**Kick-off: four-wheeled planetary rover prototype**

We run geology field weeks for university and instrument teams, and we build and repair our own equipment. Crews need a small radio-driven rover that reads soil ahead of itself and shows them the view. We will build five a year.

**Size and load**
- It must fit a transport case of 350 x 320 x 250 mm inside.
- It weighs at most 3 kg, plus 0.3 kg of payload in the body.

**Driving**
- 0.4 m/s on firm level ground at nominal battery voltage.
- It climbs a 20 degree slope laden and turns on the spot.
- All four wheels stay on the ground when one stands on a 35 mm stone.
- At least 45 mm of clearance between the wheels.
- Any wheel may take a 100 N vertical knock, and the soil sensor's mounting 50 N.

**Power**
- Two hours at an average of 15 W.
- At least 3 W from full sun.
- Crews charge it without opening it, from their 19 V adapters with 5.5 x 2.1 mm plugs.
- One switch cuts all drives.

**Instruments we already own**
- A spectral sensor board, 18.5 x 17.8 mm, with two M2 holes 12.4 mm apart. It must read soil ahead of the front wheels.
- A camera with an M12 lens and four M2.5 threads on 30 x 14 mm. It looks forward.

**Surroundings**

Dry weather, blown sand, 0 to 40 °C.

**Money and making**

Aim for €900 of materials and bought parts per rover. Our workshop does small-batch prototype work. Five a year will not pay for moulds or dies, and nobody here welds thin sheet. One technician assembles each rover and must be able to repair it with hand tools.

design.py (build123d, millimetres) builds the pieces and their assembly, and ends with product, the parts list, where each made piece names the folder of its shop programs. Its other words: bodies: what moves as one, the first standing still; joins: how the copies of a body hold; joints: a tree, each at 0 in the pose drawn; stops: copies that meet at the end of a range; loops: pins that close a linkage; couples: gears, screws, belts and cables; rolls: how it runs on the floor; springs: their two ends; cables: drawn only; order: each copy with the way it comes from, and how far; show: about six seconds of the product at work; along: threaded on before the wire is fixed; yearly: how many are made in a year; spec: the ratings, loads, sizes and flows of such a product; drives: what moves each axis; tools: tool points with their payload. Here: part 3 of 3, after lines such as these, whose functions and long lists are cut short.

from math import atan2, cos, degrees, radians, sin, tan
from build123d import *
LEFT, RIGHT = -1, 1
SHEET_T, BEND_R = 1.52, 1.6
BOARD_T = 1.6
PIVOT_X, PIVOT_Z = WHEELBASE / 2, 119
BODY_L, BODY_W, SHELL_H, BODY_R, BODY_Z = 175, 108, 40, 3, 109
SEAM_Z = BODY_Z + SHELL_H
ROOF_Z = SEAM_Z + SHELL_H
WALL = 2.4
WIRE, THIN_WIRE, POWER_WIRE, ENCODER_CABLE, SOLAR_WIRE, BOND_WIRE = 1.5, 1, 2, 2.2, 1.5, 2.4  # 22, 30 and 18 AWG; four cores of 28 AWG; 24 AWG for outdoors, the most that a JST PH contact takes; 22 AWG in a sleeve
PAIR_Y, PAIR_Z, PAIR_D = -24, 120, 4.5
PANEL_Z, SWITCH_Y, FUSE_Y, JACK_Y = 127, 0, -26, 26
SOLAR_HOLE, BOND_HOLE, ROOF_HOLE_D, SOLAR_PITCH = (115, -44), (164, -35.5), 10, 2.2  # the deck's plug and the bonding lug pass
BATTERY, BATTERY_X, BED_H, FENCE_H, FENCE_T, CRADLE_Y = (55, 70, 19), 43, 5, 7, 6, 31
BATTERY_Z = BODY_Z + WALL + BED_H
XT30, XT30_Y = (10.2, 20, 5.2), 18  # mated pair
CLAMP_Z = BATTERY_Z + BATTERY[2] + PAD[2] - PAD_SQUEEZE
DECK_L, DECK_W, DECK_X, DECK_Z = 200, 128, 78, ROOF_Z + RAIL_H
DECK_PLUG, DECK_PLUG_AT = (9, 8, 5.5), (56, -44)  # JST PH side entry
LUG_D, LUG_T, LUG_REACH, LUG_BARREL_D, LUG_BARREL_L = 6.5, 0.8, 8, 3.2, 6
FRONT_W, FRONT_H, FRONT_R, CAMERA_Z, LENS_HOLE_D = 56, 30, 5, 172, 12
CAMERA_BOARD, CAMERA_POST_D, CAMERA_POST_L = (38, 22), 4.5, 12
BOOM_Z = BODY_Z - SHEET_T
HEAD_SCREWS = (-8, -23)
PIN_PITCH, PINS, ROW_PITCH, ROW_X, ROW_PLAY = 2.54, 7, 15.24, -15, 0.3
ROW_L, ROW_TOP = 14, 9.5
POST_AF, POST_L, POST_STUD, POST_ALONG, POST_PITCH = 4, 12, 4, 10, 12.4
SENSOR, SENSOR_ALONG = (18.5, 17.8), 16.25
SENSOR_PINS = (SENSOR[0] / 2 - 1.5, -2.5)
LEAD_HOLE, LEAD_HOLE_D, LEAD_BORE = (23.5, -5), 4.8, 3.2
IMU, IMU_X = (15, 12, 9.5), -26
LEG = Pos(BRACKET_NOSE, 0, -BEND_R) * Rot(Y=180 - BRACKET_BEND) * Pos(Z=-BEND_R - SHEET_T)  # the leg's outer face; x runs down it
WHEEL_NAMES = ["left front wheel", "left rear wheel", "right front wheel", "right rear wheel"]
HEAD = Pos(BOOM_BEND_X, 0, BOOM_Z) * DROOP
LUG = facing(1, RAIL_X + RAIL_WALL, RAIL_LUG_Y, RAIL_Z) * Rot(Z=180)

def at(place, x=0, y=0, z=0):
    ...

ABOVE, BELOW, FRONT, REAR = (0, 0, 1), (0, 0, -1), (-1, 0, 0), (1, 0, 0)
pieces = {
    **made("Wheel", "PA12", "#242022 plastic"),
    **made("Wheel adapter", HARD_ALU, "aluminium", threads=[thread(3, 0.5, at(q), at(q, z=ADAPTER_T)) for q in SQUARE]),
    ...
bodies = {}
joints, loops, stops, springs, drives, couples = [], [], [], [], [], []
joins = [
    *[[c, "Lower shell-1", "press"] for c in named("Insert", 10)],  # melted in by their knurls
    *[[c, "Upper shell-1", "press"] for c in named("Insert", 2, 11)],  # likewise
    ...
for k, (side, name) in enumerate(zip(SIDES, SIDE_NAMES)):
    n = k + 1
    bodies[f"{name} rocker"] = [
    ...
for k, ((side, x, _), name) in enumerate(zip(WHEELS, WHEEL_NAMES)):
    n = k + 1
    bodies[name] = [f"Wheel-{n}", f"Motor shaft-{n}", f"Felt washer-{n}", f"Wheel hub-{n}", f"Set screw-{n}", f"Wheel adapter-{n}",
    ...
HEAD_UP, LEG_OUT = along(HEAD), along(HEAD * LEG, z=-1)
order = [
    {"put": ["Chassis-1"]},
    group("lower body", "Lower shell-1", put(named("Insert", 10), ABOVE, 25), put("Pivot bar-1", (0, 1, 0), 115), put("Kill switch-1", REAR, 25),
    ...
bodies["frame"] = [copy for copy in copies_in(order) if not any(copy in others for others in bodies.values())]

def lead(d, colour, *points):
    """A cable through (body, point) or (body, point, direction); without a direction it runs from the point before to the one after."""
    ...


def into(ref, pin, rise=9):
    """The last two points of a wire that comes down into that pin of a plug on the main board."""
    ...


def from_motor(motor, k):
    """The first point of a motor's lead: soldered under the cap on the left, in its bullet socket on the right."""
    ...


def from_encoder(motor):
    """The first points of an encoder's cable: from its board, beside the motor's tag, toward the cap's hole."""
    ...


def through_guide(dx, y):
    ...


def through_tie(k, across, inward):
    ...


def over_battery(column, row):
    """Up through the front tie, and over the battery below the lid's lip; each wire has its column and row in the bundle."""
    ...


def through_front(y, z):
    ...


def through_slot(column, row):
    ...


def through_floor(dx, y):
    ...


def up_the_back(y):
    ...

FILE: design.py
def through_rear_tie(across, inward):
    return [(F, (154, -13.2, 127 + across + inward), REAR), *through_tie(1, across, inward)]


def from_the_lid(x, y, pin):
    """In through the roof and down to the lid's plug, by a loop that lets the lid be laid aside."""
    plug = into("J6", pin)[1]
    return [(F, (x, y, ROOF_Z + 2), BELOW), (F, (x, y, ROOF_Z - 4), BELOW), (F, (x - 4, y + 16, 176), TO_RIGHT), (F, (x - 8, y + 66, 176), TO_RIGHT),
            (F, (x - 20, y + 76, 170), FRONT), (F, (plug[1].X - 20, y + 60, 164), TO_LEFT), (F, plug[1] + (0, 14, 13), TO_LEFT), plug]


def connector_end(way, pole):
    return Vector(BATTERY_X + pole * 2.5, XT30_Y + way * XT30[1] / 2, CLAMP_Z + SHEET_T + XT30[2] / 2)


def from_connector(pole, y):
    """From the harness's half of the battery connector down between the pack and the main board."""
    return [(F, connector_end(-1, pole), TO_LEFT), (F, (56, y, 144), REAR), (F, (69, y, 141)), (F, (78, y, 134)), (F, (92, y, 131), REAR)]


def contact(name, drop=0):
    """The foot of the socket strip's contact under that pin of the sensor hub, or a point below it."""
    side = LEFT if name in HUB_PINS[LEFT] else RIGHT
    return at(HEAD, ROW_X + (HUB_PINS[side].index(name) - (PINS - 1) / 2) * PIN_PITCH, side * ROW_PITCH / 2, ROW_TOP - ROW_L - drop)


F, L, R = "frame", "left rocker", "right rocker"
TO_LEFT, TO_RIGHT = (0, -1, 0), (0, 1, 0)
LAY = WIRE + 0.1
HUB_PINS = {LEFT: ("RX", "SCK", "MI", "MO", "3V", "GND", "5V"), RIGHT: ("TX", "SCL", "SDA", "A3", "A2", "A1", "A0")}  # QT Py, from the front
HEAD_WIRES = [  # colour, the hub's pin, pin of J10, lowest point, rising point, column and row in the wall's slot
    ("#d82830", "5V", 1, (-35, -12, 98), (-20, -15, 112), -1, 0), ("black", "GND", 2, (-35, -14.5, 96.5), (-20, -19, 110.5), -2, 0),
    ("white", "TX", 3, (-40, -5, 93.5), (-23, -9, 112.5), 1, 1), ("#d82830", "RX", 4, (-41, -16, 93), (-23, -21, 107.5), -2, 1),
    ("black", "SCK", 5, (-42, -12, 96), (-22.5, -17, 110), -1, 1), ("#f4c020", "MI", 6, (-38, -17.5, 91), (-23.5, -23.5, 106), -2, -1),
    ("white", "MO", 7, (-38, -16.5, 95), (-21, -22, 109), -1, -1), ("#f4c020", "A3", 8, (-36, -5, 94), (-22, -11.5, 112), 0, 1)]
I2C = ("3V", "GND", "SCL", "SDA")

# Supply rails
#   11.1 V, 6.9 A peak: battery (10 A) - XT30 - slow 6.3 A fuse - kill switch - J1 pin 1. The switch cuts every drive and load.
#   18 V, 0.2 A: solar strips - blocking diodes - deck plug pin 2 - red lead - J6 pin 1 - diode - charger; the black lead returns from J6 pin 2 to pin 1.
#   19 V, 0.8 A: charging socket - J1 pin 4 - resettable fuse - diode - charger. The socket is dead from inside, and a reversed adapter does nothing.
#   12.3 V, 1 A: charger - J1 pin 3 - between fuse and switch, so a rover that is off is charged but never runs.
#     It stops at 4.1 V a cell, ends the charge by its timer, and waits while the pack's thermistor (J7) is under 0 or over 40 C.
#   5 V, 1 A: step-down module on the main board; feeds the sensor hub (J10) and the 3.3 V regulator.
#   3.3 V, 0.7 A: radio controller, camera (J11), encoders (J8, J9).
# Drives: one bridge each, whose shunt and comparator chop it at 1.64 A (1.2 N m, 6 W in a stalled winding) and tell the controller.
#   The controller stops a wheel that stays at the limit for a second, and ramps every change of speed, since braking current does not pass the shunt.
#   Two 22 AWG wires each, from J2 (left front), J3 (right front), J4 (left rear) and J5 (right rear).
#   There are no brakes: the bridges short the windings while the switch is on, and the 131:1 gears hold when it is off.
#   The left motors' encoders reach J8 and J9 by four-core cables.
# Sensors: the hub on J10 (5 V, serial line, SPI with A3 as its select); spectral sensor and inertial module on the hub's 3V, GND, SCL and SDA; the camera on J11.
# Every lead is finished on the bench, the motors' long enough for the rockers' whole swing. Those of the head and the left and rear motors go in plug first; the right front motor's and the lid's go out by their small ends.
# The head's wires pass the boom's edge ahead of the left motor's reach, and the front motors' leads run through the boom's eye, not past its edge
cables = [
    *[lead(WIRE, colour, (F, contact(name), -HEAD_UP), *([(F, contact(name, 8) + (4, -3, 0))] if name in HUB_PINS[RIGHT] else []), (F, low),
           *([(F, (low[0] + 7, rising[1], 101))] if name in HUB_PINS[RIGHT] else []), (F, rising), *through_slot(column, row), *into("J10", pin))
      for colour, name, pin, low, rising, column, row in HEAD_WIRES],
    *[lead(THIN_WIRE, "#34487c", (F, at(HEAD * LEG, SENSOR_ALONG + SENSOR_PINS[0], SENSOR_PINS[1] + (k - 2) * PIN_PITCH, -POST_L), -LEG_OUT),
           *[(F, at(HEAD * LEG * Pos(*LEAD_HOLE), (k % 2 - 0.5) * THIN_WIRE, (k // 2 - 0.5) * THIN_WIRE, z), -LEG_OUT) for z in (-POST_L / 2, 3)], (F, contact(name), HEAD_UP))
      for k, name in enumerate(I2C)],
    *[lead(THIN_WIRE, "black", (F, (IMU_X - 6 + 1.5 * (k % 2), side * IMU[1] / 2, BOOM_Z + 2), (0, side, 0)), (F, (IMU_X - 7 + 1.5 * (k % 2), side * 9.5, BOOM_Z - 3), BELOW),
           (F, contact(name, 4 + k % 2) + (4, side, 0), FRONT), (F, contact(name), HEAD_UP))
      for k, (name, side) in enumerate(zip(I2C, (LEFT, LEFT, RIGHT, RIGHT)))],

    lead(WIRE, "#f07020", from_motor(2, 1), (R, (2, 1, 69)), (F, (-5, 0, 88)), *through_guide(-1.2, -1.1), (F, (-10, -7, 114.5)), (F, (-8.5, -19, 118.5)),
         *through_front(PAIR_Y, PAIR_Z + 0.8), *over_battery(-2.2, 0.5), *into("J3", 1)),
    lead(WIRE, "black", from_motor(2, 0), (R, (-3, 2, 80)), (F, (-4, 1.5, 91)), *through_guide(0.4, -1.6), (F, (-7.5, -7, 113.5)), (F, (-7, -19, 117)),
         *through_front(PAIR_Y, PAIR_Z - 0.8), *over_battery(-2.2, -0.5), *into("J3", 2)),

    lead(WIRE, "#f07020", from_motor(0, 1), (L, (-11, -2, 66)), (F, (-24, -1, 86)), (F, (-15, 0, 94), (1, 0, 0.3)), *through_guide(-1.5, 0.6), *through_slot(0, 0), *into("J2", 1)),
    lead(WIRE, "black", from_motor(0, 0), (L, (5, -3, 82)), (F, (-2, -1.5, 91)), *through_guide(1.6, -0.5), *through_slot(1, -1), *into("J2", 2)),
    lead(ENCODER_CABLE, "black", *from_encoder(0), (L, (4, 0, 80)), (F, (-1, 2, 90)), *through_guide(0.4, 1.2), *through_slot(1.9, 0), *into("J8", 2.5)),

    *[lead(d, colour, *start, (start[0][0], bend, FRONT), (F, sag), *through_floor(dx, y), *through_rear_tie(*tied), *into(ref, pin))
      for d, colour, start, bend, sag, dx, y, tied, ref, pin in (
          (WIRE, "#d82830", [from_motor(1, 1)], (150, 0, 65), (130, -1, 84), -1.2, -1.1, (3.2, -1), "J4", 1),
          (WIRE, "black", [from_motor(1, 0)], (162, -2, 83), (140, -1, 86), 0.4, -1.6, (3.2, 0.6), "J4", 2),
          (ENCODER_CABLE, "black", from_encoder(1), (161, 0, 80), (141, 0, 84), 0.4, 1.2, (-1, 0.6), "J9", 2.5),
          (WIRE, "#d82830", [from_motor(3, 0)], (151, 2, 80), (138, 2, 85), -1.5, 0.6, (1.5, -1), "J5", 1),
          (WIRE, "black", [from_motor(3, 1)], (162, 2, 63), (135, 2, 78), 1.6, -0.5, (1.5, 0.6), "J5", 2))],

    *[lead(POWER_WIRE, colour, (F, (65, 22 - 2 * pole, BATTERY_Z + BATTERY[2]), ABOVE), (F, (62, 31 - pole, 144)), (F, (52, 37 - 1.5 * pole, 144), FRONT), (F, connector_end(1, pole), TO_LEFT))
      for colour, pole in (("#d82830", -1), ("black", 1))],
    *[lead(THIN_WIRE, "white", (F, (65, 10 + 1.2 * pin, BATTERY_Z + BATTERY[2]), ABOVE), *into("J7", pin)) for pin in (1, 2)],
    lead(POWER_WIRE, "#d82830", *from_connector(-1, 0), (F, (130, FUSE_Y - 3, PANEL_Z), REAR), (F, (BODY_L - 27, FUSE_Y - 3, PANEL_Z), REAR)),
    lead(POWER_WIRE, "black", *from_connector(1, 2.2), *up_the_back(12), *into("J1", 2)),
    lead(POWER_WIRE, "#d82830", (F, (BODY_L - 27, FUSE_Y + 3, PANEL_Z), FRONT), (F, (141, -12, 124), TO_RIGHT), (F, (BODY_L - 17, SWITCH_Y, PANEL_Z - 3.5), REAR)),
    lead(POWER_WIRE, "#d82830", (F, (BODY_L - 17, SWITCH_Y, PANEL_Z + 3.5), FRONT), (F, (147, 7, 133), TO_RIGHT), (F, (156, 14.5, 133), REAR),
         (F, (165.5, 14.5, 142), ABOVE), (F, (167.5, 8, 153)), *into("J1", 1)),
    lead(POWER_WIRE, "#f4c020", (F, (BODY_L - 27, FUSE_Y + 3, PANEL_Z + 1), FRONT), (F, (142, -18.5, 125), TO_RIGHT), *through_rear_tie(-3.3, -1), (F, (167, -4, 158)), *into("J1", 3)),
    lead(WIRE, "#d82830", (F, (BODY_L - 13, JACK_Y, PANEL_Z + 1.5), FRONT), (F, (154, JACK_Y - 4, 131), TO_LEFT), (F, (160, 17.5, 134), REAR), (F, (165.5, 17, 142), ABOVE), *into("J1", 4)),
    lead(WIRE, "black", *from_connector(1, 4.2), (F, (135, JACK_Y, 126), REAR), (F, (BODY_L - 13, JACK_Y, PANEL_Z - 1.5), REAR)),
    lead(3.5, "grey", (F, (WALL + CAMERA_POST_L + BOARD_T + 6, 0, CAMERA_Z), REAR), (F, (45, -22, 172), REAR), (F, (62, -5, 170), TO_RIGHT), (F, (55, 16, 166), TO_RIGHT), *into("J11", 3.5, 13)),
    *[lead(SOLAR_WIRE, colour, (F, (DECK_PLUG_AT[0] + DECK_PLUG[0] / 2, DECK_PLUG_AT[1] + s, DECK_Z - 4), (1, 0, -0.1)), (F, (92, DECK_PLUG_AT[1] + s, 202 + s / 2), REAR),
           *from_the_lid(SOLAR_HOLE[0], SOLAR_HOLE[1] + s * SOLAR_PITCH / 2, pin))
      for colour, s, pin in (("#c02028", -1, 1), ("black", 1, 2))],
    lead(BOND_WIRE, "black", (F, at(LUG, LUG_REACH, 0, LUG_BARREL_L), REAR), (F, (156, -43, 198), REAR), *from_the_lid(*BOND_HOLE, 3)),
]

product = {
    "name": "Four-wheeled planetary rover prototype",
    "yearly": 5,
    "pieces": pieces,
    "bodies": bodies,
    "joins": joins,
    "joints": joints,
    "loops": loops,
    "couples": couples,
    "stops": stops,
    "springs": springs,
    "drives": drives,
    "tools": [{"on": "Lower shell-1", "at": [PIVOT_X, 0, SEAM_Z], "payload_kg": 0.3}],
    "rolls": {"along": [-1, 0, 0], "wheels": [[name, f"Wheel-{k + 1}"] for k, name in enumerate(WHEEL_NAMES)]},
    "cables": cables,
    "order": order,
    "show": [
        {"move": {"roll": 300}, "seconds": 2},
        {"move": {"left rocker": 9, "right rocker": 9, "left divider": 5.6, "right divider": 5.6}, "seconds": 0.7},
        {"move": {"left rocker": -2.5, "right rocker": -2.5, "left divider": -1.6, "right divider": -1.6}, "seconds": 0.6},
        {"move": {"left rocker": 0, "right rocker": 0, "left divider": 0, "right divider": 0}, "seconds": 0.4},
        {"light": True, "seconds": 0.7},
        {"move": {"roll": 0}, "seconds": 2},
    ],
    "spec": {"grams": 2400, "volts": 11.1, "watts": 15, "run_hours": 2,
             "loads": [{"on": "Sensor boom-1", "newtons": 50, "way": BELOW, "at": at(HEAD, HEAD_SCREWS[1])}]},  # the head strikes a stone
}
